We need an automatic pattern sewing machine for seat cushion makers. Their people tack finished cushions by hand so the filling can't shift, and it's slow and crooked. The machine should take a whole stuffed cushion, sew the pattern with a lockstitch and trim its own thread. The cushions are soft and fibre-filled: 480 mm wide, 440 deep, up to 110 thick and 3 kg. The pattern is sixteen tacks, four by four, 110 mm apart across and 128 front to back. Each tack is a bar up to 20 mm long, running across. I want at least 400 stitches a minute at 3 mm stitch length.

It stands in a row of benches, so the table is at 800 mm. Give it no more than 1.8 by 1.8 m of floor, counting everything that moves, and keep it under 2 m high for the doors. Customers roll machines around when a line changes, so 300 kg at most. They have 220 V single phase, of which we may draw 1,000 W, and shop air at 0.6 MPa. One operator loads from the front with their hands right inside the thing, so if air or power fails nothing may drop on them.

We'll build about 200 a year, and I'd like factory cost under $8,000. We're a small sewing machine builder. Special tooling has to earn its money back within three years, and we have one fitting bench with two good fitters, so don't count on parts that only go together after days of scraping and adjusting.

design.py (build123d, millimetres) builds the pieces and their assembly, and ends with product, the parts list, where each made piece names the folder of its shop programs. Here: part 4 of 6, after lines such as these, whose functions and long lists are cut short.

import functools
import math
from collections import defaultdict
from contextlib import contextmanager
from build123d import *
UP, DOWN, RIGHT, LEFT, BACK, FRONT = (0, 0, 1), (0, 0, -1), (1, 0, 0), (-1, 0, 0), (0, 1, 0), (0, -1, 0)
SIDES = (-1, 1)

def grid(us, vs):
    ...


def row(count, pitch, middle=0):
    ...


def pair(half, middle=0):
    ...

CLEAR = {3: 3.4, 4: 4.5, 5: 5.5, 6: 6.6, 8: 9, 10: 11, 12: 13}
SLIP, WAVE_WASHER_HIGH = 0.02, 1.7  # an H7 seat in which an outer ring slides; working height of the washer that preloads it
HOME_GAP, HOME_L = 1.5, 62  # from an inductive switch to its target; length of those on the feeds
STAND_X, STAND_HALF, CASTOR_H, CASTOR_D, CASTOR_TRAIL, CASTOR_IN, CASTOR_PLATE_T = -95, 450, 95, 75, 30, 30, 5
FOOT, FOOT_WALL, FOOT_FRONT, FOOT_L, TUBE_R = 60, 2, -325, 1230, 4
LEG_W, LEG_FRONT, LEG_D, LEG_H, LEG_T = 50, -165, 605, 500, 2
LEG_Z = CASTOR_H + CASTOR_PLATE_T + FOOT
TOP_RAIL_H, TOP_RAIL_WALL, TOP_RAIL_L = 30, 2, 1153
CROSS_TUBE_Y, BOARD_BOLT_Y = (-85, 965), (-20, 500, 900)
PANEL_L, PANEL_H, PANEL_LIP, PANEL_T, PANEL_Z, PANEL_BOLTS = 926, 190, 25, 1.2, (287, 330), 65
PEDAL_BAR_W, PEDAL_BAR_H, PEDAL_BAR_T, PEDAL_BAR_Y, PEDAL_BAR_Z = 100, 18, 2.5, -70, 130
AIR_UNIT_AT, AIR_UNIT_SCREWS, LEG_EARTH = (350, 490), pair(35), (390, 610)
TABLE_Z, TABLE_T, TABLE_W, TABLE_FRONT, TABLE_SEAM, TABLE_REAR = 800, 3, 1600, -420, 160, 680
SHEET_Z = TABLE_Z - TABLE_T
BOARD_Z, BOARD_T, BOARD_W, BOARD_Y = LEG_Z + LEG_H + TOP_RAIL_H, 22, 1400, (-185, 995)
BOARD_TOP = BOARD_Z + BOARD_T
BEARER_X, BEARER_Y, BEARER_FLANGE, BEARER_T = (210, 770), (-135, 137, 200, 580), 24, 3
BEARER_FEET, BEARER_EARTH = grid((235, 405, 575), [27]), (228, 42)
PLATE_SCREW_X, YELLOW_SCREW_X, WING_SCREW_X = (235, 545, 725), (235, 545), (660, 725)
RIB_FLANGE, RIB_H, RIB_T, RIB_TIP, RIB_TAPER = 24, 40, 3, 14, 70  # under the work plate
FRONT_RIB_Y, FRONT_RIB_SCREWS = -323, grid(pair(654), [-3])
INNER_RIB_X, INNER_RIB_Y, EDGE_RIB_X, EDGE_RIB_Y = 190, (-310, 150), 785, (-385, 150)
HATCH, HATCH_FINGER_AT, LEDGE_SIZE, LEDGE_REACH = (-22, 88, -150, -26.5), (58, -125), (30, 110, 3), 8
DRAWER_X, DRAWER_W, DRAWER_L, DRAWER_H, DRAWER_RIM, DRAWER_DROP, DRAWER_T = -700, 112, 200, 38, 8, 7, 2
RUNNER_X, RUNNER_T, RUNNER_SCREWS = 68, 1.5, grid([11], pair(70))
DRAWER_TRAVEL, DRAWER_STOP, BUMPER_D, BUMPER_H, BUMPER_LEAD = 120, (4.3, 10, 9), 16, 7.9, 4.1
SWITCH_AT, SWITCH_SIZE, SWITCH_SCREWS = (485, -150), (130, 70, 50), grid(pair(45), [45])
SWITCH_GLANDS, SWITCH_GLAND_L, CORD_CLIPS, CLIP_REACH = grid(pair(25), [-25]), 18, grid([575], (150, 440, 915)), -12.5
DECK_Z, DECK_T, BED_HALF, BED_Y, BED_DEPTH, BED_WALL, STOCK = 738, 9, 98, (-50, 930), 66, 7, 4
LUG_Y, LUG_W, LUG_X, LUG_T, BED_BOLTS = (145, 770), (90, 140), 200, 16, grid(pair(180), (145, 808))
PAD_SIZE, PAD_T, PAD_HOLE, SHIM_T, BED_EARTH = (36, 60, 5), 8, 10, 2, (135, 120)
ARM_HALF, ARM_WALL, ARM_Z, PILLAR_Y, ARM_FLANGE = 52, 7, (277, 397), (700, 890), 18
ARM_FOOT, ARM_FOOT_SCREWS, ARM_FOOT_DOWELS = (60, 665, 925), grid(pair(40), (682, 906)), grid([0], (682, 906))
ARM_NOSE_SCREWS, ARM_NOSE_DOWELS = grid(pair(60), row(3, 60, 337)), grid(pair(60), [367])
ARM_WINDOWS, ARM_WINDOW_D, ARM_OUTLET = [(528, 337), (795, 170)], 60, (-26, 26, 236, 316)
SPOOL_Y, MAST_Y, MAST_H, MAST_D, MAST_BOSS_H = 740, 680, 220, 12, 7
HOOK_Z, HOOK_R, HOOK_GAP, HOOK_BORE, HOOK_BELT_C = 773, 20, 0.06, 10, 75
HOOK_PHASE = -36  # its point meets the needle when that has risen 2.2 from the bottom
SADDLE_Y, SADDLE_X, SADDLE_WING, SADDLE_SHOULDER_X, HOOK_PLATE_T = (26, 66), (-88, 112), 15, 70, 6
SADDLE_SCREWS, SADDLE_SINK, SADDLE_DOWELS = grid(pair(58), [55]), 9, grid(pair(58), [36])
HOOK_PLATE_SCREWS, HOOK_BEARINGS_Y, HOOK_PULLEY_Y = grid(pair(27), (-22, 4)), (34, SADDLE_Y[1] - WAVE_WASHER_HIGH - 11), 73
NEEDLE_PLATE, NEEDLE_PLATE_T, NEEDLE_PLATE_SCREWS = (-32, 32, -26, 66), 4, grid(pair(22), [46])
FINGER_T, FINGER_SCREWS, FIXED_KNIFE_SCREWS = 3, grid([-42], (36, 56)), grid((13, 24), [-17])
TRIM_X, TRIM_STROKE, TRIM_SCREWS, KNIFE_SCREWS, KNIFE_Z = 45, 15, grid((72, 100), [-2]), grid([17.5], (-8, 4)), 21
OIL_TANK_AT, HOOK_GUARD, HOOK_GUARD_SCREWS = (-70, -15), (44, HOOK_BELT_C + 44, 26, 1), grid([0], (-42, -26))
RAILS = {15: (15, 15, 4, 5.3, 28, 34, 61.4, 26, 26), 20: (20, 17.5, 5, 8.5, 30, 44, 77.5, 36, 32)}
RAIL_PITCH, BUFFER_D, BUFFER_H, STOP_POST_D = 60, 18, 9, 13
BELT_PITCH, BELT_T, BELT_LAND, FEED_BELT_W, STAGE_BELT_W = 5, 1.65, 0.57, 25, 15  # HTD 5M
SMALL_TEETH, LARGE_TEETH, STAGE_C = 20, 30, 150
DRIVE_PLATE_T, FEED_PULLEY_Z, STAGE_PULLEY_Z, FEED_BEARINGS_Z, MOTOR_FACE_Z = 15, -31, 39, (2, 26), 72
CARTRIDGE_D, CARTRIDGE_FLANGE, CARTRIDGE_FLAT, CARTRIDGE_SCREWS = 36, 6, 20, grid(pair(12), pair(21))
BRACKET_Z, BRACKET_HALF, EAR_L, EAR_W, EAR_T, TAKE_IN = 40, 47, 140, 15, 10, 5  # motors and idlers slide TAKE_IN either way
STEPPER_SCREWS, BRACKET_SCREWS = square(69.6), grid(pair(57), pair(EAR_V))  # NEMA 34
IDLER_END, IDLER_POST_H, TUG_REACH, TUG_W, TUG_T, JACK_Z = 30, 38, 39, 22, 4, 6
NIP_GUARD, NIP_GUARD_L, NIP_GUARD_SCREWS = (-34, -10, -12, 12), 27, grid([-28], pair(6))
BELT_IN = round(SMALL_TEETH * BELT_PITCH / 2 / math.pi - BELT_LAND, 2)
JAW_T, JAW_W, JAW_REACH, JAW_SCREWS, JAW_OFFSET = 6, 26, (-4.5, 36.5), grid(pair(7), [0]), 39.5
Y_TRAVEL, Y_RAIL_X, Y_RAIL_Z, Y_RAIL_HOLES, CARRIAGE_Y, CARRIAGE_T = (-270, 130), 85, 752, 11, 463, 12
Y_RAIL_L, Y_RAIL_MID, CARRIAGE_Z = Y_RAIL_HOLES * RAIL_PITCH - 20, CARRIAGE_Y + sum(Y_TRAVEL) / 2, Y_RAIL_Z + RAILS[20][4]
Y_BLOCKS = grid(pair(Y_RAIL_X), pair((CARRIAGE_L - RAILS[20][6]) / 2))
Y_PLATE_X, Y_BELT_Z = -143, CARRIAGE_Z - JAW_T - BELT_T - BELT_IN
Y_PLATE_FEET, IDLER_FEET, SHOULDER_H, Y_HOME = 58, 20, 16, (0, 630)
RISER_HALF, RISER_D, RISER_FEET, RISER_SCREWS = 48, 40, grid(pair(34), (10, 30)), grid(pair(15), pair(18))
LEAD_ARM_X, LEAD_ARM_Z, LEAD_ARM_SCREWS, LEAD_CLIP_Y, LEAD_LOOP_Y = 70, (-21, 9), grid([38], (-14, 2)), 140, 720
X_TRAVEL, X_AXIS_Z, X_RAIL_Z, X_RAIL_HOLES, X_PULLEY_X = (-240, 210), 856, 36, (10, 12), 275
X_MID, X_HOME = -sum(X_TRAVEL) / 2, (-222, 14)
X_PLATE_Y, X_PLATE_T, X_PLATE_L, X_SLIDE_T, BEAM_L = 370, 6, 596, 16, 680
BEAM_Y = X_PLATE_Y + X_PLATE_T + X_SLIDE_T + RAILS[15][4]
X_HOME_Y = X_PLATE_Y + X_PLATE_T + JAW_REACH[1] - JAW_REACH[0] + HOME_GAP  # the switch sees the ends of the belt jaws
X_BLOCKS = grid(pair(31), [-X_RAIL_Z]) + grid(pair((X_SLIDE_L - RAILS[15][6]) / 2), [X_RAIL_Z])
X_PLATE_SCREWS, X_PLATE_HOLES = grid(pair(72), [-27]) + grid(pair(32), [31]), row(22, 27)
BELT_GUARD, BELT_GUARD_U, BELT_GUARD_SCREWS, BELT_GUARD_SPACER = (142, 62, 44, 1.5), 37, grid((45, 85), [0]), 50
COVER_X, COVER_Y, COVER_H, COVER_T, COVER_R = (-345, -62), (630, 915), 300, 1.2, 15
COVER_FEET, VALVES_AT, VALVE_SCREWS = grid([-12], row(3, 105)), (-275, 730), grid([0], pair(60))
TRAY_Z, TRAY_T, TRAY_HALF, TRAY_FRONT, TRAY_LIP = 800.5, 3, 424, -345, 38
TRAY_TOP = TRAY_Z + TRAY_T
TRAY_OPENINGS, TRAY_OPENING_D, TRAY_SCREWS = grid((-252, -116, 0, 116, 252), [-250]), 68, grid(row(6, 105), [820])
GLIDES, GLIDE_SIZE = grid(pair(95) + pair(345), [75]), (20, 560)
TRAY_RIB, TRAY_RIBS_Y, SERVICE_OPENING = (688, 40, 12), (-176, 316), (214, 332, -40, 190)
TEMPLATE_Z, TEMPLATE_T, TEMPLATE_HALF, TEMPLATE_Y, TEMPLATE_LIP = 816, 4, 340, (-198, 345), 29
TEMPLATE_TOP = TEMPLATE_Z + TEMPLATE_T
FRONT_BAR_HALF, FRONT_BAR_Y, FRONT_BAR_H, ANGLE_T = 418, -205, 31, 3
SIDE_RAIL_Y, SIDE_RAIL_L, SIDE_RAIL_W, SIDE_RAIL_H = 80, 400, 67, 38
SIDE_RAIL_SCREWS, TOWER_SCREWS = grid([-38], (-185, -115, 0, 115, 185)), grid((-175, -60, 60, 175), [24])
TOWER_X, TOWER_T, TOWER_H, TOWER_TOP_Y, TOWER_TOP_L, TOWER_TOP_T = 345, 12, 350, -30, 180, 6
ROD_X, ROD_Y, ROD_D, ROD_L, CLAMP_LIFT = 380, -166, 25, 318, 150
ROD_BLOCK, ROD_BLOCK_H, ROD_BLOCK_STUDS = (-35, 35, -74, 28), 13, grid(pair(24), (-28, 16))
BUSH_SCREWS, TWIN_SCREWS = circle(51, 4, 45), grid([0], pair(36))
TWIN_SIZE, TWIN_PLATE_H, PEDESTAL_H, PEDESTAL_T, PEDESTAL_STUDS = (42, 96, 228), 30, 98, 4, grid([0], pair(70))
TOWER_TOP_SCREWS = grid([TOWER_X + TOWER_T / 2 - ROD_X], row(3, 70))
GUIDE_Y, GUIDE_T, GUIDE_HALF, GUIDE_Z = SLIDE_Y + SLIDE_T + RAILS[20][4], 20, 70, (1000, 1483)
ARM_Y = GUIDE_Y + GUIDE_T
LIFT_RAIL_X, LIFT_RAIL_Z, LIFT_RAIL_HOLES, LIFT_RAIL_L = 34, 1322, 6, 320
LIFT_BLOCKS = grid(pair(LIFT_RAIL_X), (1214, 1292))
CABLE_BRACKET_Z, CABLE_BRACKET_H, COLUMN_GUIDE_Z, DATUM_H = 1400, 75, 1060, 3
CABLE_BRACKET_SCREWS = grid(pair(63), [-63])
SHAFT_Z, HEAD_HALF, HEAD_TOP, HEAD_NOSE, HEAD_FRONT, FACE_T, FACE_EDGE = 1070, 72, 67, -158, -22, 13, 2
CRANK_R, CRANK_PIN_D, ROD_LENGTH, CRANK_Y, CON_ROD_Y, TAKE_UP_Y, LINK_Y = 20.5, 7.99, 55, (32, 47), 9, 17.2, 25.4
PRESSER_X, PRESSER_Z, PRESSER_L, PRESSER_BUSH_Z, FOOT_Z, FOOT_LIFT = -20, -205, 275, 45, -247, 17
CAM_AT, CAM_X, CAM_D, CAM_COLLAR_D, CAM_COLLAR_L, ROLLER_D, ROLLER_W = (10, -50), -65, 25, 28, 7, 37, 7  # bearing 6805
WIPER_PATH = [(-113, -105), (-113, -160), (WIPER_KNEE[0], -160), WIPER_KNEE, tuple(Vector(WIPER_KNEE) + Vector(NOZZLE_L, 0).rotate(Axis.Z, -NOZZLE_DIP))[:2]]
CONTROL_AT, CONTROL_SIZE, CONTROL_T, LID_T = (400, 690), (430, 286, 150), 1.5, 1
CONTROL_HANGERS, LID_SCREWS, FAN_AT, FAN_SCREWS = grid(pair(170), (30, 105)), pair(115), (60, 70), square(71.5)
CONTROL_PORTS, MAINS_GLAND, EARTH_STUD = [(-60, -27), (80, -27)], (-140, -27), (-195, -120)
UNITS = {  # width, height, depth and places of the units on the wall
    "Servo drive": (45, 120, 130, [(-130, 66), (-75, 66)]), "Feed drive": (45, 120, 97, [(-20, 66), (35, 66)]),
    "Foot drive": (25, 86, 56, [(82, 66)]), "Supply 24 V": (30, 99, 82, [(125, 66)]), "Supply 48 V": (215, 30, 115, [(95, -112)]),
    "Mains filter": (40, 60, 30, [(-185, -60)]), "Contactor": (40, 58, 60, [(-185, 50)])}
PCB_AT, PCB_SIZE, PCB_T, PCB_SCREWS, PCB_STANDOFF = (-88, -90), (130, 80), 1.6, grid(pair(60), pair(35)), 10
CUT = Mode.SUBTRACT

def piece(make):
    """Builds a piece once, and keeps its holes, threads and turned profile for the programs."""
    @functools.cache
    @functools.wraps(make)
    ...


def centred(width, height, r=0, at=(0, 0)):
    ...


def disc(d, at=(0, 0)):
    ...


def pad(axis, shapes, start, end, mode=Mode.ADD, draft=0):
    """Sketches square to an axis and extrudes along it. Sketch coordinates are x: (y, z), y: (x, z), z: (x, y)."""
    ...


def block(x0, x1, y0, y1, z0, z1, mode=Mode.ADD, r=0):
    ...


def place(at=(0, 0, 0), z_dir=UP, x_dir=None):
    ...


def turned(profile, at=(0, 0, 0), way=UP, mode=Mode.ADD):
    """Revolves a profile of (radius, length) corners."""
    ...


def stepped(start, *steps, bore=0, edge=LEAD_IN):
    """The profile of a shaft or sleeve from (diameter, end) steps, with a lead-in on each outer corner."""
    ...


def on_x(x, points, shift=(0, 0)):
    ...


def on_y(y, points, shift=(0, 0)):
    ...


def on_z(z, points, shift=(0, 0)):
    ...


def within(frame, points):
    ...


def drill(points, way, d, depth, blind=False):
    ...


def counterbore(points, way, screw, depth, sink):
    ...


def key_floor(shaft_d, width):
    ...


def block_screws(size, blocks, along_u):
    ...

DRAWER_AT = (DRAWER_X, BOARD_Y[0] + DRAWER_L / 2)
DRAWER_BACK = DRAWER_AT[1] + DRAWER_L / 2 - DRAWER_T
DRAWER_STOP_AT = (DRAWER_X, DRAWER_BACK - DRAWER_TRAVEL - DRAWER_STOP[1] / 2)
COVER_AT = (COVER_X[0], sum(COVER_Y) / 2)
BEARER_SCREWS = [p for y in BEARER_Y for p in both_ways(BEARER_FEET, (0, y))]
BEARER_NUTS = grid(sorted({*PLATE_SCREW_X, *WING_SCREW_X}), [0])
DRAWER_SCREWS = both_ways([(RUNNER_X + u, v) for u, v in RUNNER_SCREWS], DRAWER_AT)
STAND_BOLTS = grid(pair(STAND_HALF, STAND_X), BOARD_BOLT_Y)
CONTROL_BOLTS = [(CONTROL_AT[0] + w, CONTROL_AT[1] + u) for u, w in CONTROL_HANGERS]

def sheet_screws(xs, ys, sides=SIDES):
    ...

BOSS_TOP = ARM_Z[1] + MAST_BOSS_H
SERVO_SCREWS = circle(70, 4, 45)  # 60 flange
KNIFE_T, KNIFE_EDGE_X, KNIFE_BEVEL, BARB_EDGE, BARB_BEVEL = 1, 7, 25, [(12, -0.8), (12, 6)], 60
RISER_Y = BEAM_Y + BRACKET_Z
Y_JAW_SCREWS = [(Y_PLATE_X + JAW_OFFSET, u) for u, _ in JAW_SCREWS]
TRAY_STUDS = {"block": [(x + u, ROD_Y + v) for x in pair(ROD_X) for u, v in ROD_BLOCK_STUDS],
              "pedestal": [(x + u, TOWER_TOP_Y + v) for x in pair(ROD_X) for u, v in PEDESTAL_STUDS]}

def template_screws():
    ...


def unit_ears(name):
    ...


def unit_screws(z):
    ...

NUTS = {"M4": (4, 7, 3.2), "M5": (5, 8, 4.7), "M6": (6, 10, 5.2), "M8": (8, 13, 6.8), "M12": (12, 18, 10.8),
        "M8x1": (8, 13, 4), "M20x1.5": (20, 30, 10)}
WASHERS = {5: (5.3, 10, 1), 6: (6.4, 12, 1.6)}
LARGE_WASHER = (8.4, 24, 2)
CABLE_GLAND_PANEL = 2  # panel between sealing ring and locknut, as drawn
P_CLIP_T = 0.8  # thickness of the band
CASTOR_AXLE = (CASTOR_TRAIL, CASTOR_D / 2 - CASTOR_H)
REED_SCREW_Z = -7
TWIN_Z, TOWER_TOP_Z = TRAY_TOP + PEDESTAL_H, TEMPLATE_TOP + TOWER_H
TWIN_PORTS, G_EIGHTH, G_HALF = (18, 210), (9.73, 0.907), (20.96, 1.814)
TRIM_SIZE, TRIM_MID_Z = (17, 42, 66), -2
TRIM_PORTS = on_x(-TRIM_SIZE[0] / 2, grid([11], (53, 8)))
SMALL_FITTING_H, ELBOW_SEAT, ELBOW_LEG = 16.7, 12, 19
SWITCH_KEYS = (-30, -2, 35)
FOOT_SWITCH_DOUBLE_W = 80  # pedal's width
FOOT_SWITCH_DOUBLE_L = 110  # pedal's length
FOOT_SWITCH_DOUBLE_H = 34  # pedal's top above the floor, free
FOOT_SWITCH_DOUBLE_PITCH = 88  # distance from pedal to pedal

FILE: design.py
def foot_switch_double_helper(x):
    up = (Align.CENTER, Align.CENTER, Align.MIN)
    with BuildPart() as pedal:
        with Locations((x, 0, FOOT_SWITCH_DOUBLE_H - 15)):
            Box(FOOT_SWITCH_DOUBLE_W, FOOT_SWITCH_DOUBLE_L, 14, align=up)
            fillet(pedal.edges().filter_by(Axis.Z), 5)
            fillet(pedal.edges().group_by(Axis.Z)[-1], 2)
            with Locations((0, 2.5, 0)):
                Box(FOOT_SWITCH_DOUBLE_W - 5, FOOT_SWITCH_DOUBLE_L, 11, align=up, mode=Mode.SUBTRACT)  # hollow below, open at the back
        with Locations(*[(x, k * FOOT_SWITCH_DOUBLE_L / 12 - FOOT_SWITCH_DOUBLE_L / 8, FOOT_SWITCH_DOUBLE_H - 1.5) for k in range(-3, 4)]):
            Box(FOOT_SWITCH_DOUBLE_W - 14, 2.5, 1.5, align=up)  # grip ribs
        with Locations(Location((x, FOOT_SWITCH_DOUBLE_L / 2 - 7, FOOT_SWITCH_DOUBLE_H - 8), (0, 90, 0))):
            Cylinder(2.1, FOOT_SWITCH_DOUBLE_W + 1, mode=Mode.SUBTRACT)
    return pedal.part


def make_foot_switch_double_left_pedal():
    return foot_switch_double_helper(-FOOT_SWITCH_DOUBLE_PITCH / 2)


def make_foot_switch_double_right_pedal():
    return foot_switch_double_helper(FOOT_SWITCH_DOUBLE_PITCH / 2)


PLUG_CEE_D = 39.5  # largest diameter
PLUG_CEE_NOSE = 36.8  # diameter of the part that enters the socket
PLUG_CEE_DEEP = 17.5  # how far it enters the socket's recess
PLUG_CEE_PIN = 4.8  # pin diameter
PLUG_CEE_PIN_L = 19  # pin length
PLUG_CEE_APART = 19  # pins, centre to centre
PLUG_CEE_EARTH_Y = 10  # hole for a French socket's earth pin, from the middle
PLUG_CEE_SLOT = 9  # width of the two channels for the socket's earth clips
PLUG_CEE_FLOOR = 15.2  # floor of those channels, from the middle; CEE 7/17 has them deep enough to take a French earth pin too
PLUG_CEE_STRIPS = 2  # earth contact strips
PLUG_CEE_BODY = 38  # length of the body behind its face
PLUG_CEE_GRIP = [22, 15]  # width and thickness at the cord's end
PLUG_CEE_SLEEVE = 24  # length of the bend relief
PLUG_CEE_RINGS = 5  # ribs of the bend relief
PLUG_CEE_SCREW = 0  # recess of the screw in the face, 0 if moulded
PLUG_CEE_CORD = 8.4  # cord diameter (rewireable: the hole for it)
PLUG_CEE_SHOWN = 60  # length of cord drawn; make it longer to lay the cord


def make_plug_cee_plug():
    top = PLUG_CEE_BODY + PLUG_CEE_SLEEVE
    with BuildPart() as plug:
        with BuildSketch():
            Circle(PLUG_CEE_NOSE / 2)
            with Locations((-PLUG_CEE_NOSE / 2, 0), (PLUG_CEE_NOSE / 2, 0)):
                Rectangle(5, 5.4, mode=Mode.SUBTRACT)  # grooves for the socket's guide ribs
            with Locations((0, PLUG_CEE_FLOOR + 10), (0, -PLUG_CEE_FLOOR - 10)):
                Rectangle(PLUG_CEE_SLOT, 20, mode=Mode.SUBTRACT)  # channels for its earth clips
        extrude(amount=PLUG_CEE_DEEP)
        with Locations((0, PLUG_CEE_EARTH_Y, 8)):
            Cylinder(2.6, 16, mode=Mode.SUBTRACT)  # takes a French socket's earth pin
        with Locations((0, 0, PLUG_CEE_DEEP + 2)):
            Cylinder(PLUG_CEE_D / 2, 4)
        with BuildSketch(Plane.XY.offset(PLUG_CEE_DEEP + 4)):
            Circle(PLUG_CEE_D / 2)
        with BuildSketch(Plane.XY.offset(PLUG_CEE_BODY)):
            RectangleRounded(*PLUG_CEE_GRIP, 6)
        loft()
        with Locations((0, 0, PLUG_CEE_BODY + PLUG_CEE_SLEEVE / 2)):
            Cylinder(PLUG_CEE_CORD / 2 + 1, PLUG_CEE_SLEEVE)
        for k in range(PLUG_CEE_RINGS):
            with Locations((0, 0, PLUG_CEE_BODY + (k + 0.5) * PLUG_CEE_SLEEVE / PLUG_CEE_RINGS)):
                Cylinder(PLUG_CEE_CORD / 2 + 3 - 0.3 * k, 0.6 * PLUG_CEE_SLEEVE / PLUG_CEE_RINGS)
        with Locations((0, 0, top - 6)):
            Cylinder(PLUG_CEE_CORD / 2, 12, mode=Mode.SUBTRACT)
        if PLUG_CEE_SHOWN:
            with Locations((0, 0, top - 12)):
                Cylinder(PLUG_CEE_CORD / 2, PLUG_CEE_SHOWN + 12, align=(Align.CENTER, Align.CENTER, Align.MIN))
        if PLUG_CEE_SCREW:
            with Locations((0, 0, 1.5)):
                Cylinder(PLUG_CEE_SCREW / 2, 3, mode=Mode.SUBTRACT)
            with Locations((0, 0, 2.2)):
                Cylinder(PLUG_CEE_SCREW / 2 - 0.5, 2)
            with Locations((0, 0, 1.5)):
                Box(PLUG_CEE_SCREW - 1, 1, 0.8, mode=Mode.SUBTRACT)
    return plug.part


def make_plug_cee_contacts():
    with BuildPart() as contacts:
        with Locations((-PLUG_CEE_APART / 2, 0, -PLUG_CEE_PIN_L / 2), (PLUG_CEE_APART / 2, 0, -PLUG_CEE_PIN_L / 2)):
            Cylinder(PLUG_CEE_PIN / 2, PLUG_CEE_PIN_L)
        fillet(contacts.edges().group_by(Axis.Z)[0], PLUG_CEE_PIN * 0.35)
        for side in (-1, 1)[:PLUG_CEE_STRIPS]:  # earth strips, in the channels
            with Locations((0, side * (PLUG_CEE_FLOOR + 0.4), PLUG_CEE_DEEP / 2 + 0.5)):
                Box(5, 0.8, PLUG_CEE_DEEP - 1)
    return contacts.part


NEEDLE_BEARING_BORE = 8  # shaft diameter, inside the needles
NEEDLE_BEARING_OD = 12  # outside diameter, once pressed in
NEEDLE_BEARING_L = 8  # width
NEEDLE_BEARING_NEEDLE = 1.5  # needle diameter
NEEDLE_BEARING_N = 15  # needles
NEEDLE_BEARING_WALL = 0.5  # cup wall


def make_needle_bearing_cup():
    with BuildPart() as cup:
        Cylinder(NEEDLE_BEARING_OD / 2, NEEDLE_BEARING_L)
        fillet(cup.edges().filter_by(GeomType.CIRCLE), 0.8 * NEEDLE_BEARING_WALL)  # drawn and rolled over
        Cylinder(NEEDLE_BEARING_OD / 2 - NEEDLE_BEARING_WALL, NEEDLE_BEARING_L - 2 * NEEDLE_BEARING_WALL, mode=Mode.SUBTRACT)
        Cylinder(NEEDLE_BEARING_BORE / 2 + 0.2 * NEEDLE_BEARING_NEEDLE, NEEDLE_BEARING_L, mode=Mode.SUBTRACT)  # the lips keep the cage in
    return Pos(0, 0, NEEDLE_BEARING_L / 2) * cup.part


def make_needle_bearing_needles():
    middle, room = (NEEDLE_BEARING_BORE + NEEDLE_BEARING_NEEDLE) / 2, NEEDLE_BEARING_L - 2 * NEEDLE_BEARING_WALL
    with BuildPart() as needles:
        Cylinder(middle + 0.25 * NEEDLE_BEARING_NEEDLE, room - 0.2)  # the cage
        Cylinder(middle - 0.2 * NEEDLE_BEARING_NEEDLE, room, mode=Mode.SUBTRACT)
        with PolarLocations(middle, NEEDLE_BEARING_N):
            Cylinder(NEEDLE_BEARING_NEEDLE / 2 - 0.01, room - 0.4 * NEEDLE_BEARING_NEEDLE - 0.6)
    return Pos(0, 0, NEEDLE_BEARING_L / 2) * needles.part


@piece
def make_wall_unit(name):
    width, height, depth = UNITS[name][:3]
    with BuildPart() as unit:
        block(*pair(width / 2), *pair(height / 2), 0, depth - 8, r=2)
        block(*pair(width / 2 - 8), *pair(height / 2 - 8), depth - 8, depth)  # terminals
        pad("z", [centred(18, 12, 0, at) for at in unit_ears(name)], 0, 3)
        drill(on_z(3, unit_ears(name)), DOWN, CLEAR[4], 3)
    return unit.part


@piece
def make_fan():
    with BuildPart() as fan:
        pad("z", centred(80, 80, 4), 0, 25)
        pad("z", disc(76), 0, 25, CUT)
        pad("z", disc(32), 0, 24)
        pad("z", [Rot(0, 0, angle) * centred(77, 7) for angle in (0, 60, 120)], 18, 24)
        drill(on_z(0, FAN_SCREWS), UP, CLEAR[4], 25)
    return fan.part


@piece
def make_glide_tape():
    with BuildPart() as tape:
        pad("z", centred(*GLIDE_SIZE), 0, TRAY_Z - TABLE_Z)
    return tape.part


@piece
def make_guide_bush():
    with BuildPart() as bush:
        turned(stepped(0, (62, 8), (40, 59), bore=ROD_D + 0.08))
        counterbore(on_z(8, BUSH_SCREWS), DOWN, 5, 8, 5)
    return bush.part


# ---------------------------------------------------------------- places, in the order of assembly
PLACES, BODIES, JOINS, STEPS = defaultdict(list), defaultdict(list, frame=[]), [], [[]]
WORLD = Location()


def toward(frame, way):
    return [round(v, 6) + 0 for v in Plane(frame).from_local_coords(way) - Plane(frame).origin]


def copy(name, places, body="frame"):
    """Notes where copies of a piece sit, and gives their names."""
    places = places if isinstance(places, list) else [places]
    names = [f"{name}-{len(PLACES[name]) + k + 1}" for k in range(len(places))]
    PLACES[name] += places
    BODIES[body] += names
    return names


def fit(names, way=None, travel=0, frame=WORLD, **words):
    STEPS[-1].append({"put": names, **({"from": toward(frame, way), "travel": travel} if way else {}), **words})
    return names


def put(name, places, way=None, travel=0, body="frame", frame=WORLD, **words):
    places = places if isinstance(places, list) else [places]
    return fit(copy(name, [frame * p for p in places], body), way, travel, frame, **words)


def join(kind, ones, others):
    JOINS.extend([one, others[k * len(others) // len(ones)], kind] for k, one in enumerate(ones))


@contextmanager
def group(name, way=None, travel=0, frame=WORLD, **words):
    STEPS.append([])
    yield
    steps = STEPS.pop()
    STEPS[-1].append({"group": name, "steps": steps})
    fit(["@" + name], way, travel, frame, **words)


def screws(kind, d, length, points, way, body="frame", frame=WORLD, travel=0):
    """Screws whose heads bear at these points and whose shanks point that way. On head, column, hook, feed and clamp they are set with medium thread locker."""
    out, size = tuple(-v for v in way), f"{d}x{length}" if kind == "Tapping" else f"M{d}x{length}"
    return put(f"{kind} screw {size}", [place(p, out) for p in points], out, travel or length + 5, body, frame)


def nuts(size, points, out, body="frame", frame=WORLD, washer=0, travel=25):
    if washer:
        put(f"Washer M{washer}", [place(p, out) for p in points], out, travel, body, frame)
    return put(f"Nut {size}", [place(p, out) * Pos(0, 0, WASHERS[washer][2] if washer else 0) for p in points], out, travel, body, frame)


def clinch_nuts(d, points, out, sheet, body="frame", frame=WORLD):
    join("press", put(f"Clinch nut M{d}", [place(p, out) for p in points], out, 6, body, frame), sheet)  # the sheet flows into their undercut


def half_turns(x, y, z, reach=0):
    """A copy at the right of a middle, and one turned half round at the left."""
    return [Pos(x, y, z) * Rot(0, 0, angle) * Pos(reach, 0, 0) for angle in (180, 0)]


def bearing(size, z, way, shaft, turning, still, frame):
    inner, outer = (copy(f"Bearing {size} {name}", frame * Pos(0, 0, z), body) for name, body in (("inner", turning), ("outer", still)))
    fit(inner + outer, way, 60, frame)
    join("press", inner, shaft)
    return outer


def key(shaft_d, width, length, z, shaft, body, frame):
    join("press", put(f"Key {width}x{length}", place((key_floor(shaft_d, width), 0, z), RIGHT, UP), RIGHT, 10, body, frame), shaft)  # a P9 seat, drawn line to line


def keyed_pulley(name, z, length, bore, way, body, frame):
    put(name, Pos(0, 0, z), way, length + 10, body, frame)
    screws("Set", 4, 6, [(0, bore / 2 + 6, z + length / 2)], FRONT, body, frame)


def rail_set(name, size, holes, frame, blocks, still, moving, buffers):
    """A rail with its screws, its blocks run on from the end, and a post with a buffer in each end hole."""
    _, height, screw, sink = RAILS[size][:4]
    spots = row(holes, RAIL_PITCH)
    put(f"{name} rail", WORLD, UP, 40, still, frame)
    screws("Cap", screw, 20, on_z(height - sink, grid(spots[1:-1] if buffers else spots, [0])), DOWN, still, frame)
    for along in sorted(blocks):
        put(f"{name} block", Pos(along, 0, 0), RIGHT, spots[-1] + 62 - along, moving, frame)
    if buffers:
        ends = [Pos(u, 0, height) for u in (spots[0], spots[-1])]
        posts = put(f"{name[-1]} stop post", ends, UP, 20, still, frame)
        join("press", put("Buffer", ends, UP, 20, still, frame), posts)
        screws("Cap", screw, 35, on_z(height + BUFFER_H, grid((spots[0], spots[-1]), [0])), DOWN, still, frame)


def feed_drive(axis, frame, still):
    """Feed shaft in its cartridge, stepper on its bracket, and the belt between them."""
    turning, rotor, motor = f"{axis} shaft", f"{axis} motor", frame * Pos(STAGE_C, 0, 0)
    with group(f"{axis} cartridge", UP, 60, frame):
        with group(f"{axis} feed shaft"):
            shaft = put("Feed shaft", WORLD, body=turning, frame=frame)
            outers = [bearing(6001, z, way, shaft, turning, still, frame)[0] for z, way in zip(FEED_BEARINGS_Z, (DOWN, UP))]
            key(12, 4, 16, FEED_PULLEY_Z + 14, shaft, turning, frame)
            key(12, 4, 16, STAGE_PULLEY_Z + 10, shaft, turning, frame)
        join("press", outers, put("Bearing cartridge", WORLD, UP, 60, still, frame))
    screws("Cap", 5, 16, on_z(DRIVE_PLATE_T + CARTRIDGE_FLANGE, CARTRIDGE_SCREWS), DOWN, still, frame)
    keyed_pulley("Feed pulley", FEED_PULLEY_Z, 29, 12, DOWN, turning, frame)
    keyed_pulley("Stage pulley", STAGE_PULLEY_Z, 20, 12, UP, turning, frame)
    put("Motor bracket", Pos(0, 0, BRACKET_Z), UP, 30, still, motor)
    put("Washer M6", [Pos(*p) for p in on_z(BRACKET_Z + EAR_T, BRACKET_SCREWS)], UP, 30, still, motor)
    screws("Cap", 6, 25, on_z(BRACKET_Z + EAR_T + WASHERS[6][2], BRACKET_SCREWS), DOWN, still, motor)  # tightened once the belt is on and taut
    with group(f"{axis} stepper", UP, 50, frame):
        face = motor * Pos(0, 0, MOTOR_FACE_Z) * Rot(180, 0, 0)
        fit(copy("Feed motor", face, still) + copy("Feed rotor", face, rotor))
        keyed_pulley("Motor pulley", STAGE_PULLEY_Z, 20, 14, DOWN, rotor, motor)
    screws("Cap", 6, 20, on_z(MOTOR_FACE_Z + 9, STEPPER_SCREWS), DOWN, still, motor)
    put("Stage belt", Pos(0, 0, STAGE_PULLEY_Z + 10), body=still, frame=frame, in_place="wound")  # endless, slipped over the overhung pulleys


def idler(axis, frame, still):
    fit(copy("Idler hub", frame * Pos(0, 0, FEED_PULLEY_Z + 4), still) + copy("Idler wheel", frame * Pos(0, 0, FEED_PULLEY_Z), f"{axis} idler"), DOWN, 20, frame)
    screws("Button", 8, 55, [(0, 0, FEED_PULLEY_Z + 4)], UP, still, frame)
    put("Idler tug", WORLD, UP, 30, still, frame)
    screws("Cap", 5, 20, [(IDLER_END + 20, 0, JACK_Z)], LEFT, still, frame)  # set for 250 N in each run of the belt
    nuts("M8", [(0, 0, DRIVE_PLATE_T + TUG_T)], UP, still, frame)


def earth_lug(frame, travel=20):
    for name, z in (("Earth lock washer", 0), ("Earth lug", 1), ("Washer M5", 2)):
        put(name, Pos(0, 0, z), UP, travel, frame=frame)


def earth_point(frame, t, sheet, travel=20):
    join("press", put("Clinch stud", WORLD, DOWN, 20, frame=frame), sheet)  # its flush, ribbed head is left off
    earth_lug(frame * Pos(0, 0, t), travel)
    nuts("M5", [(0, 0, t + 3)], UP, frame=frame)


def cord_clip(at, way, body="frame"):
    fit(copy("Cord clip", at, body) + copy("Cord clip liner", at, body), way, 20)


LEG_STUD = place((STAND_X + STAND_HALF + LEG_W / 2, *LEG_EARTH), LEFT, UP)


def set_up_stand():
    xs, foot_z, rail_z = pair(STAND_HALF, STAND_X), LEG_Z - FOOT / 2, BOARD_Z - TOP_RAIL_H / 2
    stems = grid(xs, (FOOT_FRONT + CASTOR_IN, FOOT_FRONT + FOOT_L - CASTOR_IN))
    bar = put("Pedal bar", Pos(STAND_X, PEDAL_BAR_Y, PEDAL_BAR_Z))
    feet = put("Foot beam", [Pos(x, FOOT_FRONT, foot_z) for x in xs], UP, 80)
    legs = [put(name, Pos(x, LEG_FRONT, LEG_Z), UP, 50)[0] for name, x in zip(("Left leg", "Right leg"), xs)]
    stiffeners = put("Leg stiffener", half_turns(STAND_X, LEG_FRONT + LEG_D / 2, LEG_Z + 5, LEG_T - STAND_HALF - LEG_W / 2)[::-1], UP, 520)
    rails = put("Top rail", [Pos(x, LEG_FRONT + LEG_T, rail_z) for x in xs], UP, 50)
    tubes = put("Cross tube", [Pos(STAND_X, y, rail_z) for y in CROSS_TUBE_Y], UP, 50)
    plates = put("Castor plate", [Pos(*p) for p in on_z(CASTOR_H, stems)], DOWN, 20)
    for ones, others in ((feet, bar), (plates, feet), (legs, feet), (stiffeners, legs), (rails, legs), (tubes, rails[:1]), (tubes, rails[1:])):
        join("weld", ones, others)  # MAG fillet welds
    earth_point(LEG_STUD, LEG_T, legs[1:], 2 * LEG_W)
    for y, z, turn, out in zip((LEG_FRONT, LEG_FRONT + LEG_D), PANEL_Z, (0, 180), SIDES):
        panel = Pos(STAND_X, y - out * LEG_T, z) * Rot(0, 0, turn)
        swing = {"at": within(panel, [(-PANEL_L / 2, PANEL_LIP, 0)])[0], "axis": UP, "angle": 30}
        put("Cross panel", panel, turn=swing, path=[[-50 * out, 0, 0], [0, 700 * out, 0]])
        screws("Button", 8, 12, on_y(y, grid(xs, pair(PANEL_BOLTS, z))), (0, -out, 0))
        for side, x in zip(SIDES, xs):
            seats = on_y(y - out * (LEG_T + PANEL_T), grid([x], pair(PANEL_BOLTS, z)))
            put("Nut M8", [place(p, (0, -out, 0)) for p in seats], path=[[0, -45 * out, 0], [-70 * side, 0, 0], [0, 0, 520]])
    for (x, y), turn in zip(stems, (205, 90, 195, 90)):
        swivel = Pos(x, y, CASTOR_H) * Rot(0, 0, turn)
        fit(copy("Castor fork", swivel) + copy("Castor wheel", swivel * place(on_y(0, [CASTOR_AXLE])[0], BACK)), DOWN, 40)
    for end, way in ((stems[0::2], -1), (stems[1::2], 1)):
        put("Nut M12", [Pos(*p) for p in on_z(CASTOR_H + CASTOR_PLATE_T + FOOT_WALL, end)], path=[[0, 0, 26], [0, 60 * way, 0]])
    for y, out in ((FOOT_FRONT, FRONT), (FOOT_FRONT + FOOT_L, BACK)):
        join("press", put("Tube plug", [place((x, y, foot_z), out) for x in xs], out, 30), feet)
    wall = place((xs[0] - LEG_W / 2 + LEG_T, *AIR_UNIT_AT), RIGHT)
    put("Air unit", wall, RIGHT, 80)
    screws("Button", 5, 12, on_z(-LEG_T, grid(AIR_UNIT_SCREWS, [0])), UP, frame=wall)
    nuts("M5", on_z(2, grid(AIR_UNIT_SCREWS, [0])), UP, frame=wall)


def set_up_board():
    board = put("Table board", Pos(0, 0, BOARD_Z), UP, 50)
    screws("Button", 8, 35, on_z(BOARD_TOP, STAND_BOLTS), DOWN)
    for at in STAND_BOLTS:
        put("Nut M8", place((*at, BOARD_Z - TOP_RAIL_WALL), DOWN), path=[[0, 0, -53], [math.copysign(70, STAND_X - at[0]), 0, 0], [0, -1400, 0]])
    put("Drawer stop", place((*DRAWER_STOP_AT, BOARD_Z), DOWN), DOWN, 20)
    screws("Tapping", 4.2, 19, on_z(BOARD_Z - DRAWER_STOP[2], [DRAWER_STOP_AT]), UP)
    join("glue", put("Drawer bumper", place((DRAWER_X, DRAWER_BACK - BUMPER_LEAD, BOARD_Z), DOWN), DOWN, 20), board)  # the drawer's rear wall clicks past it
    put("Drawer", Pos(*DRAWER_AT, BOARD_Z - DRAWER_DROP), DOWN, 30, "drawer")
    put("Drawer runner", half_turns(*DRAWER_AT, BOARD_Z, RUNNER_X), DOWN, 30)
    screws("Tapping", 4.2, 19, on_z(BOARD_Z - RUNNER_T, DRAWER_SCREWS), UP)
    case = Pos(*SWITCH_AT, BOARD_Z)
    keys = [copy(name, case * Pos(x, -SWITCH_SIZE[1] / 2, -27))[0] for name, x in zip(("Off key", "On key"), SWITCH_KEYS)]
    fit(copy("Power switch", case) + keys, DOWN, 40)
    screws("Tapping", 4.2, 19, on_z(BOARD_Z - 3, SWITCH_SCREWS, SWITCH_AT), UP)
    for at in on_z(BOARD_Z, CORD_CLIPS):
        cord_clip(place(at, DOWN, LEFT), DOWN)
    screws("Tapping", 4.2, 19, on_z(BOARD_Z - 2 * P_CLIP_T - 0.2, CORD_CLIPS, (CLIP_REACH, 0)), UP)


CONTROL = place((*CONTROL_AT, BOARD_Z - CONTROL_SIZE[1] / 2), RIGHT)


def set_up_controls():
    width, _, depth = CONTROL_SIZE
    with group("control box", DOWN, 60):
        box = put("Control box", CONTROL)
        join("press", put("Standoff", [Pos(*p) for p in on_z(0, PCB_SCREWS, PCB_AT)], DOWN, 20, frame=CONTROL), box)
        clinch_nuts(4, unit_screws(0), DOWN, box, frame=CONTROL)
        for side in SIDES:
            clinch_nuts(4, on_x(side * (width / 2 - CONTROL_T), grid(LID_SCREWS, [depth - 10])), (-side, 0, 0), box, frame=CONTROL)
        earth_point(CONTROL * Pos(*EARTH_STUD), CONTROL_T, box)
        join("snap", put("Box grommet", [Pos(*at) for at in CONTROL_PORTS], DOWN, 20, frame=CONTROL), box)
        gland = CONTROL * place((*MAINS_GLAND, 0), DOWN)
        fit([copy(name, gland)[0] for name in ("Cable gland", "Gland seal", "Gland dome nut")], UP, 20, gland)
        put("Gland nut", Pos(0, 0, CABLE_GLAND_PANEL - CONTROL_T), DOWN, 20, frame=gland)
        put("Fan", place((width / 2 - CONTROL_T, *FAN_AT), LEFT), UP, depth, frame=CONTROL)
        screws("Button", 4, 30, on_x(width / 2, FAN_SCREWS, FAN_AT), LEFT, frame=CONTROL)
        nuts("M4", on_x(width / 2 - CONTROL_T - 25, FAN_SCREWS, FAN_AT), LEFT, frame=CONTROL)
        for name, unit in UNITS.items():
            put(name, [Pos(*at, CONTROL_T) for at in unit[3]], UP, depth, frame=CONTROL)
        screws("Button", 4, 8, unit_screws(CONTROL_T + 3), DOWN, frame=CONTROL)
        put("Main board", Pos(*PCB_AT, PCB_STANDOFF), UP, depth, frame=CONTROL)
        screws("Button", 3, 6, on_z(PCB_STANDOFF + PCB_T, PCB_SCREWS, PCB_AT), DOWN, frame=CONTROL)
    screws("Button", 6, 30, on_z(BOARD_TOP, CONTROL_BOLTS), DOWN)
    nuts("M6", on_z(BOARD_Z - CONTROL_T, CONTROL_BOLTS), DOWN, travel=12)
    with group("control lid", UP, 40, CONTROL):
        earth_point(CONTROL * place((*EARTH_STUD, depth + 2 * LID_T), DOWN), LID_T, put("Control lid", Pos(0, 0, depth), frame=CONTROL))
    for side in SIDES:
        screws("Button", 4, 6, on_x(side * (width / 2 + LID_T), grid(LID_SCREWS, [depth - 10])), (-side, 0, 0), frame=CONTROL)


HOOK = Pos(0, 0, HOOK_Z)


def set_up_hook():
    axis, front, rear = HOOK * place(z_dir=BACK), *SADDLE_Y
    saddle = put("Hook saddle", HOOK)
    join("press", put("Dowel 6x16", [Pos(*p) for p in on_z(DECK_Z - 7, SADDLE_DOWELS)], DOWN, 20), saddle)  # dowels are m6 in H7, drawn line to line
    with group("hook shaft", BACK, 70):
        shaft = put("Hook shaft", axis, body="hook")
        located, _ = (bearing(6202, y, way, shaft, "hook", "frame", axis) for y, way in zip(HOOK_BEARINGS_Y, (DOWN, UP)))
        key(14, 5, 16, HOOK_PULLEY_Y + 10, shaft, "hook", axis)
    join("glue", located, saddle)  # retaining compound; the rear bearing floats
    put("Wave washer", Pos(0, 0, rear - WAVE_WASHER_HIGH), UP, 40, frame=axis)
    join("press", put("Shaft seal", Pos(0, 0, front), DOWN, 25, frame=axis), saddle)
    put("Hook motor plate", place((0, rear + HOOK_PLATE_T, HOOK_Z), FRONT), BACK, 40)
    screws("Cap", 5, 16, on_y(rear + HOOK_PLATE_T, HOOK_PLATE_SCREWS), FRONT, frame=HOOK)
    motor = Pos(0, 0, -HOOK_BELT_C) * axis
    fit(copy("Hook motor", motor * Pos(0, 0, rear)) + copy("Hook rotor", motor * Pos(0, 0, rear), "hook motor"), FRONT, 50)
    screws("Cap", 5, 12, on_z(rear - 7, SERVO_SCREWS), UP, frame=motor)
    keyed_pulley("Motor pulley", HOOK_PULLEY_Y, 20, 14, UP, "hook", axis)
    keyed_pulley("Motor pulley", HOOK_PULLEY_Y, 20, 14, UP, "hook motor", motor)
    put("Hook belt", place((0, HOOK_PULLEY_Y + 10, HOOK_Z), BACK, DOWN), in_place="wound")  # endless, slipped over the pulleys
    guard_y = rear + HOOK_PLATE_T + HOOK_GUARD[2]
    put("Hook guard spacer", [place(p, BACK) for p in on_y(rear + HOOK_PLATE_T, HOOK_GUARD_SCREWS)], BACK, 30, frame=HOOK)
    put("Hook guard", place((0, guard_y, -HOOK_BELT_C / 2), FRONT), BACK, 40, frame=HOOK)
    screws("Button", 4, 30, on_y(guard_y, HOOK_GUARD_SCREWS), FRONT, frame=HOOK)
    timed = axis * Rot(0, 0, HOOK_PHASE)
    fit(copy("Hook", timed, "hook") + [copy(name, axis)[0] for name in ("Hook basket", "Bobbin case", "Bobbin")], FRONT, 30)
    screws("Set", 4, 6, [(0, -HOOK_BORE / 2 - 6, 20)], BACK, "hook", timed)  # the hook slides 0.5 either way to set its gap to the needle
    put("Basket finger", Pos(0, 0, SADDLE_WING), UP, 30, frame=HOOK)
    screws("Cap", 4, 12, on_z(SADDLE_WING + FINGER_T, FINGER_SCREWS), DOWN, frame=HOOK)
    with group("trimmer", UP, 60):
        barrel = HOOK * place((TRIM_X + TRIM_SIZE[2], front - TRIM_SIZE[0] / 2, TRIM_MID_Z), LEFT)
        fit(copy("Trim cylinder", barrel) + copy("Trim piston", barrel, "knife"))
        put("Small fitting", [place(p, LEFT) for p in TRIM_PORTS], LEFT, 10, frame=barrel)
        put("Moving knife", HOOK, LEFT, 20, "knife")
        screws("Button", 3, 6, on_x(TRIM_X - 8 - KNIFE_T, KNIFE_SCREWS), RIGHT, "knife", HOOK)  # tightened with the knife pushed up against the fixed one
    screws("Cap", 3, 25, on_y(front - TRIM_SIZE[0], TRIM_SCREWS), BACK, frame=HOOK)
    with group("needle plate", UP, 30):
        put("Needle plate", Pos(0, 0, TABLE_Z - NEEDLE_PLATE_T))
        put("Fixed knife", Pos(0, 0, TABLE_Z - NEEDLE_PLATE_T - KNIFE_T), DOWN, 10)
        screws("Button", 3, 5, on_z(TABLE_Z - NEEDLE_PLATE_T - KNIFE_T, FIXED_KNIFE_SCREWS), UP)
    screws("Countersunk", 4, 12, on_z(TABLE_Z, NEEDLE_PLATE_SCREWS), DOWN)


DECK = Pos(0, 0, DECK_Z)
BED_STUD = place((*BED_EARTH, DECK_Z), UP, BACK)
Y_DRIVE, Y_IDLER = (place((Y_PLATE_X, y, Y_BELT_Z), LEFT, way) for y, way in zip(LUG_Y[::-1], (UP, FRONT)))
X_DRIVE, X_IDLER = (place((x, BEAM_Y, X_AXIS_Z), BACK, LEFT) for x in (X_PULLEY_X, -X_PULLEY_X))
FEED_BELT_Z = FEED_PULLEY_Z + 2 + FEED_BELT_W / 2


def set_up_bed():
    put("Bed pad", [Pos(*p) for p in on_z(BOARD_TOP, BED_BOLTS)], UP, 20)
    put("Shim pack", [Pos(*p) for p in on_z(BOARD_TOP + PAD_T, BED_BOLTS)], UP, 20)  # made up to bring the saddle's shoulders level with the bearers
    put("Bed", DECK, UP, 90)
    screws("Cap", 8, 60, on_z(DECK_Z, BED_BOLTS), DOWN)
    put("Large washer", [place(p, DOWN) for p in on_z(BOARD_Z, BED_BOLTS)], DOWN, 25)
    nuts("M8", on_z(BOARD_Z - LARGE_WASHER[2], BED_BOLTS), DOWN)
    earth_lug(BED_STUD)
    screws("Button", 5, 12, [(0, 0, 3)], DOWN, frame=BED_STUD)
    with group("hook module", UP, 110):
        set_up_hook()
    screws("Cap", 6, 50, on_z(SADDLE_WING - SADDLE_SINK, SADDLE_SCREWS), DOWN, frame=HOOK)
    put("Oil tank", Pos(*OIL_TANK_AT, DECK_Z), UP, 30)
    put("Home switch", Pos(*Y_HOME, CARRIAGE_Z - HOME_GAP), UP, 40)
    nuts("M8x1", on_z(DECK_Z, [Y_HOME]), UP, travel=50)


def set_up_y_feed():
    for x in pair(Y_RAIL_X):
        rail_set("Y", 20, Y_RAIL_HOLES, place((x, Y_RAIL_MID, Y_RAIL_Z), UP, BACK), {CARRIAGE_Y + v - Y_RAIL_MID for _, v in Y_BLOCKS}, "frame", "carriage", True)
    with group("Y carriage", UP, 60):
        put("Y carriage", Pos(0, CARRIAGE_Y, CARRIAGE_Z), body="carriage")
        put("Riser", Pos(0, RISER_Y, X_AXIS_Z), UP, 20, "carriage")
        screws("Cap", 6, 25, on_z(CARRIAGE_Z, RISER_FEET, (0, RISER_Y)), UP, "carriage")
        jaws = place((Y_PLATE_X + JAW_OFFSET, CARRIAGE_Y, Y_BELT_Z + BELT_IN), UP, BACK)
        screws("Cap", 4, 25, on_z(CARRIAGE_Z + CARRIAGE_T - 5.5, Y_JAW_SCREWS, (0, CARRIAGE_Y)), DOWN, "carriage")
        put("Plain jaw", Pos(0, 0, BELT_T), DOWN, 20, "carriage", jaws)
        put("Toothed jaw", Pos(0, 0, -JAW_T), DOWN, 20, "carriage", jaws)
        nuts("M4", on_z(-JAW_T, JAW_SCREWS), DOWN, "carriage", jaws, travel=8)
    screws("Cap", 5, 12, on_z(CARRIAGE_Z + CARRIAGE_T - 5.5, block_screws(20, Y_BLOCKS, False), (0, CARRIAGE_Y)), DOWN, "carriage")
    with group("Y drive", UP, 80):
        put("Y drive plate", Pos(Y_PLATE_X, LUG_Y[1], DECK_Z))
        feed_drive("Y", Y_DRIVE, "frame")
    with group("Y idler", UP, 80):
        put("Y idler post", Pos(Y_PLATE_X, LUG_Y[0], DECK_Z))
        idler("Y", Y_IDLER, "frame")
    for length, height, feet, y in zip((50, 30), (IDLER_POST_H, SHOULDER_H), (IDLER_FEET, Y_PLATE_FEET), LUG_Y):
        screws("Cap", 6, length, on_z(DECK_Z + height, grid([Y_PLATE_X - DRIVE_PLATE_T / 2], pair(feet, y))), DOWN)
    put("Y belt", Y_IDLER * Pos(0, 0, FEED_BELT_Z) * Rot(0, 0, 180), in_place="wound")  # endless, slipped sideways over the pulleys and into the slackened jaws

def set_up_x_feed():
    slide = Pos(X_MID, X_PLATE_Y + X_PLATE_T, X_AXIS_Z)
    with group("X axis", UP, 120):
        put("X beam", Pos(0, BEAM_Y, X_AXIS_Z), body="carriage")
        for name, holes, z in zip(("Lower X", "Upper X"), X_RAIL_HOLES, pair(X_RAIL_Z)):
            rail_set(name, 15, holes, place((0, BEAM_Y, X_AXIS_Z + z), FRONT), [X_MID + u for u, v in X_BLOCKS if v == z], "carriage", "tray", z > 0)
        feed_drive("X", X_DRIVE, "carriage")
        guard_z = DRIVE_PLATE_T + BELT_GUARD_SPACER + BELT_GUARD[3]
        put("Guard spacer", [Pos(*p) for p in on_z(DRIVE_PLATE_T, BELT_GUARD_SCREWS)], UP, 60, "carriage", X_DRIVE)
        put("Belt guard", place((BELT_GUARD_U, 0, guard_z), DOWN), UP, 60, "carriage", X_DRIVE)
        screws("Cap", 5, 60, on_z(guard_z, BELT_GUARD_SCREWS), DOWN, "carriage", X_DRIVE)
        idler("X", X_IDLER, "carriage")
        put("Home switch", place(on_y(X_HOME_Y, [X_HOME], (0, X_AXIS_Z))[0], FRONT), BACK, 30, "carriage")
        nuts("M8x1", on_y(BEAM_Y + DRIVE_PLATE_T, [X_HOME], (0, X_AXIS_Z)), BACK, "carriage", travel=55)
        put("X belt", X_DRIVE * Pos(0, 0, FEED_BELT_Z), body="carriage", in_place="wound")  # endless, slipped over the pulleys
        for end in (X_IDLER, X_DRIVE * Rot(0, 0, 180)):
            put("Nip guard", WORLD, DOWN, 40, "carriage", end)
            screws("Cap", 4, 35, on_z(-NIP_GUARD_L, NIP_GUARD_SCREWS), UP, "carriage", end)
        put("X slide", slide, FRONT, 30, "tray")
        screws("Cap", 4, 16, on_y(4.5, block_screws(15, X_BLOCKS, True)), BACK, "tray", slide)
        jaws = slide * Pos(0, -JAW_REACH[0], BELT_IN)
        put("Toothed jaw", Pos(0, 0, -JAW_T), FRONT, 50, "tray", jaws)
        put("Plain jaw", Pos(0, 0, BELT_T), FRONT, 50, "tray", jaws)
        screws("Cap", 4, 25, on_z(BELT_T + JAW_T, JAW_SCREWS), DOWN, "tray", jaws)
        put("X plate", Pos(0, X_PLATE_Y, X_AXIS_Z), FRONT, 30, "tray")
        screws("Countersunk", 6, 20, on_y(-X_PLATE_T, X_PLATE_SCREWS), BACK, "tray", slide)
    screws("Cap", 8, 45, on_y(RISER_Y + RISER_D - 9, RISER_SCREWS, (0, X_AXIS_Z)), FRONT, "carriage")
    back = Pos(0, RISER_Y + RISER_D, X_AXIS_Z)
    put("Lead arm", back, BACK, 30, "carriage")
    screws("Button", 5, 12, on_y(ANGLE_T, LEAD_ARM_SCREWS), FRONT, "carriage", back)
    cord_clip(back * place((LEAD_ARM_X, LEAD_CLIP_Y, 0), RIGHT, DOWN), RIGHT, "carriage")
    screws("Button", 5, 12, [(LEAD_ARM_X + 2 * P_CLIP_T + 0.2, LEAD_CLIP_Y, CLIP_REACH)], LEFT, "carriage", back)
    nuts("M5", [(LEAD_ARM_X - ANGLE_T, LEAD_CLIP_Y, CLIP_REACH)], LEFT, "carriage", back)


def set_up_arm():
    with group("arm", UP, 30):
        arm = put("Arm", DECK)
        join("press", put("Dowel 6x16", [Pos(*p) for p in on_z(DECK_Z - 7, ARM_FOOT_DOWELS)], DOWN, 20), arm)
        join("press", put("Dowel 6x16", [place(p, BACK) for p in on_y(ARM_Y - 7, ARM_NOSE_DOWELS, (0, DECK_Z))], FRONT, 20), arm)
    screws("Cap", 10, 25, on_z(DECK_Z - DECK_T + 1, ARM_FOOT_SCREWS), UP)
    for side, names in zip(SIDES, (("Window plug", "Window plug"), ("Window grommet", "Window plug"))):
        for name, at in zip(names, on_x(side * ARM_HALF, ARM_WINDOWS)):
            join("press", put(name, place(at, (side, 0, 0)), (side, 0, 0), 15, frame=DECK), arm)
    join("press", put("Bundle grommet", Pos(0, 0, DECK_Z + ARM_Z[1]), UP, 20), arm)
    top = DECK_Z + BOSS_TOP
    for name, at in (("Thread mast", place((0, MAST_Y, top), UP, BACK)), ("Spool pin", Pos(0, SPOOL_Y, top))):
        with group(name.lower(), UP, 20):
            put(name, at)
            nut = put("Nut M12", at, DOWN, 30)
    join("rests", put("Thread cone", Pos(0, SPOOL_Y, top + NUTS["M12"][2]), UP, 70), nut)


BEARERS = [at for y in BEARER_Y for at in half_turns(0, y, BOARD_TOP)]
BEARER_STUDS = {k: BEARERS[k] * place(on_y(BEARER_FLANGE / 2 + BEARER_T, [BEARER_EARTH])[0], FRONT, LEFT) for k in (3, 4, 5)}  # under work plate, left wing and right wing


def set_up_work_plate():
    plate, front = put("Work plate", Pos(0, 0, SHEET_Z)), Pos(0, FRONT_RIB_Y, SHEET_Z)
    with group("front rib", DOWN, 20):
        ribs = put("Front rib", front)
        clinch_nuts(4, on_z(-RIB_T, FRONT_RIB_SCREWS), DOWN, ribs, frame=front)
    screws("Countersunk", 4, 10, on_z(TABLE_T, FRONT_RIB_SCREWS), DOWN, frame=front)
    for name, x, ends in (("Inner rib", INNER_RIB_X, INNER_RIB_Y), ("Edge rib", EDGE_RIB_X, EDGE_RIB_Y)):
        ribs = ribs + put(name, [at * Rot(0, 0, 90) for at in half_turns(0, sum(ends) / 2, SHEET_Z, x)], DOWN, 20)
    left, right, near, far = HATCH
    ledges = put("Hatch ledge", half_turns((left + right) / 2, (near + far) / 2, SHEET_Z, (right - left + LEDGE_SIZE[0]) / 2 - LEDGE_REACH), DOWN, 20)
    join("glue", ribs + ledges, plate)  # structural acrylic on bare metal
    return ledges


def set_up_table():
    put("Valve manifold", Pos(*VALVES_AT, BOARD_TOP), LEFT, 100)
    screws("Tapping", 4.2, 19, on_z(BOARD_TOP + 3, VALVE_SCREWS, VALVES_AT), DOWN)
    with group("drive cover", UP, 320):
        cover = put("Drive cover", Pos(*COVER_AT, BOARD_TOP))
        for name, x, way in zip(("Drive cover end", "Drive cover side"), COVER_X, (LEFT, RIGHT)):
            join("weld", put(name, Pos(x, COVER_AT[1], BOARD_TOP), way, 20), cover)  # TIG, dressed flush
    screws("Tapping", 4.2, 19, on_z(BOARD_TOP + COVER_T, COVER_FEET, COVER_AT), DOWN)
    for k, at in enumerate(BEARERS):
        with group(f"bearer {k + 1}", UP, 100):
            bearer = put("Bearer", at)
            clinch_nuts(4, on_z(SHEET_Z - BOARD_TOP - BEARER_T, BEARER_NUTS), DOWN, bearer, frame=at)
            if k in BEARER_STUDS:
                earth_point(BEARER_STUDS[k], BEARER_T, bearer)
    screws("Tapping", 4.2, 19, on_z(BOARD_TOP + BEARER_T, BEARER_SCREWS), DOWN)
    with group("work plate", UP, 80):
        ledges = set_up_work_plate()
    join("rests", put("Bobbin hatch", Pos(0, 0, SHEET_Z), UP, 20) * len(ledges), ledges)
    for name, way in (("Left feed cover", LEFT), ("Right feed cover", RIGHT), ("Left wing", UP), ("Right wing", UP)):
        put(name, Pos(0, 0, SHEET_Z), way, 40 if way == UP else 750)
    points = sheet_screws(PLATE_SCREW_X, BEARER_Y[:2]) + sheet_screws(YELLOW_SCREW_X + WING_SCREW_X, BEARER_Y[2:])
    screws("Countersunk", 4, 10, on_z(TABLE_Z, points), DOWN)


def set_up_tray():
    xs = pair(ROD_X)
    tray = put("Tray", Pos(0, 0, TRAY_Z), body="tray")
    join("weld", put("Tray rib", [Pos(0, y, TRAY_TOP + TRAY_RIB[2] / 2) for y in TRAY_RIBS_Y], UP, 50, "tray"), tray)  # TIG, plugs and stitches, clamped on a flat table
    join("press", put("Clinch stud", [Pos(*p) for p in on_z(TRAY_Z, TRAY_STUDS["block"] + TRAY_STUDS["pedestal"])], DOWN, 20, "tray"), tray)  # flush heads left off
    join("glue", put("Glide tape", [Pos(*p) for p in on_z(TABLE_Z, GLIDES)], DOWN, 10, "tray"), tray)
    put("Rod block", [Pos(x, ROD_Y, TRAY_TOP) for x in xs], UP, 50, "tray")
    nuts("M5", on_z(TRAY_TOP + ROD_BLOCK_H - 9, TRAY_STUDS["block"]), UP, "tray")
    for side, x in zip(("left", "right"), xs):
        base = Pos(x, TOWER_TOP_Y, TWIN_Z)
        with group(f"{side} clamp cylinder", UP, 50):
            reed = base * Rot(0, 0, 180 * (x < 0)) * Pos(TWIN_SIZE[0] / 2 - 3, 0, 40)
            fit(copy("Clamp cylinder", base, "tray") + copy("Clamp piston", base, "template"))
            put("Reed switch", WORLD, DOWN, 60, "tray", reed)
            screws("Set", 3, 6, [(6, 0, REED_SCREW_Z)], LEFT, "tray", reed)
            put("Cylinder pedestal", Pos(0, 0, -PEDESTAL_H), DOWN, 20, "tray", base)
            screws("Cap", 8, 16, on_z(-PEDESTAL_T, TWIN_SCREWS), UP, "tray", base)
    nuts("M5", on_z(TRAY_TOP + PEDESTAL_T, TRAY_STUDS["pedestal"]), UP, "tray")
    for name, z, branch in zip(("Clamp check valve", "Push-in fitting"), TWIN_PORTS, (UP, DOWN)):
        put(name, [place((x, TOWER_TOP_Y + TWIN_SIZE[1] / 2, TWIN_Z + z), BACK, branch) for x in xs], BACK, 20, "tray")


def set_up_clamp():
    xs, bar_top = pair(ROD_X), TEMPLATE_TOP + ANGLE_T
    with group("tray", FRONT, 820):
        set_up_tray()
    put("Button screw M6x10", [place(p, FRONT) for p in on_y(X_PLATE_Y - TRAY_T, TRAY_SCREWS)], body="tray", path=[[0, -15, 0], [0, 0, TRAY_LIP]])
    with group("template frame", path=[[0, 0, 5], [0, -780, 0]]):
        put("Template", Pos(0, 0, TEMPLATE_Z), body="template")
        with group("front bar", UP, 20):
            bar = put("Front bar", Pos(0, FRONT_BAR_Y, TEMPLATE_TOP), body="template")
            clinch_nuts(5, [p for x in xs for p in on_z(TEMPLATE_TOP, BUSH_SCREWS, (x, ROD_Y))], DOWN, bar, "template")
        rails = half_turns(0, SIDE_RAIL_Y, TEMPLATE_TOP, TOWER_X)
        put("Side rail", rails, UP, 40, "template")
        screws("Button", 5, 16, on_z(TEMPLATE_Z, template_screws()), UP, "template")
        nuts("M5", on_z(bar_top, template_screws()), UP, "template")
        put("Tower", [Pos(x, 0, TEMPLATE_TOP) for x in pair(TOWER_X + TOWER_T / 2)], UP, 50, "template")
        for rail in rails:
            screws("Button", 5, 12, on_x(-ANGLE_T, TOWER_SCREWS), RIGHT, "template", rail)
        put("Guide bush", [Pos(x, ROD_Y, bar_top) for x in xs], UP, 40, "template")
        screws("Cap", 5, 8, [p for x in xs for p in on_z(bar_top + 3, BUSH_SCREWS, (x, ROD_Y))], DOWN, "template")
    put("Guide rod", [Pos(x, ROD_Y, TRAY_TOP) for x in xs], UP, 90, "tray")
    screws("Set", 6, 12, [(x, ROD_Y - ROD_D / 2 - 12, TRAY_TOP + ROD_BLOCK_H / 2) for x in xs], BACK, "tray", travel=50)
    tops = half_turns(0, TOWER_TOP_Y, TOWER_TOP_Z, ROD_X)
    put("Tower top", tops, UP, 20, "template")
    screws("Countersunk", 4, 16, [p for top in tops for p in within(top, on_z(TOWER_TOP_T, TOWER_TOP_SCREWS))], DOWN, "template")
    screws("Button", 8, 20, [p for top in tops for p in within(top, on_z(TOWER_TOP_T, TWIN_SCREWS))], DOWN, "template")


COLUMN_GUIDE = place((GUIDE_HALF, GUIDE_Y + GUIDE_T / 2, COLUMN_GUIDE_Z), RIGHT)


def thread_guide(name, frame, body):
    """Its nut locks it with the eye turned along the thread."""
    with group(f"{name} thread guide", UP, 15, frame):
        put("Thread guide", frame, body=body)
        put("Nut M4", WORLD, DOWN, 15, body, frame)


def set_up_column():
    put("Guide plate", Pos(0, GUIDE_Y, GUIDE_Z[0]), FRONT, 40)
    screws("Cap", 8, 35, on_y(GUIDE_Y, ARM_NOSE_SCREWS, (0, DECK_Z)), BACK)
    for x in pair(LIFT_RAIL_X):
        rail_set("Lift", 20, LIFT_RAIL_HOLES, place((x, GUIDE_Y, LIFT_RAIL_Z), FRONT, UP), {z - LIFT_RAIL_Z for _, z in LIFT_BLOCKS}, "frame", "head", False)
    thread_guide("column", COLUMN_GUIDE, "frame")
    bracket = put("Cable bracket", Pos(0, 0, CABLE_BRACKET_Z), BACK, 20)
    screws("Cap", 6, 30, on_y(GUIDE_Y, CABLE_BRACKET_SCREWS, (0, CABLE_BRACKET_Z)), BACK)
    nuts("M6", on_y(ARM_Y + ANGLE_T, CABLE_BRACKET_SCREWS, (0, CABLE_BRACKET_Z)), BACK)
    join("press", put("Bundle grommet", Pos(0, 0, CABLE_BRACKET_Z), UP, 20), bracket)


HEAD = Pos(0, 0, SHAFT_Z)
MAIN = HEAD * place(z_dir=BACK)
WRIST = (0, CRANK_R - ROD_LENGTH)
ECCENTRIC = HEAD * place((CAM_X, CAM_AT[0], CAM_AT[1] + FOOT_LIFT / 2), RIGHT)
WIPER_ELBOW = HEAD * Pos(WIPER_PATH[0][0], 0, WIPER_PATH[0][1] - ELBOW_SEAT)
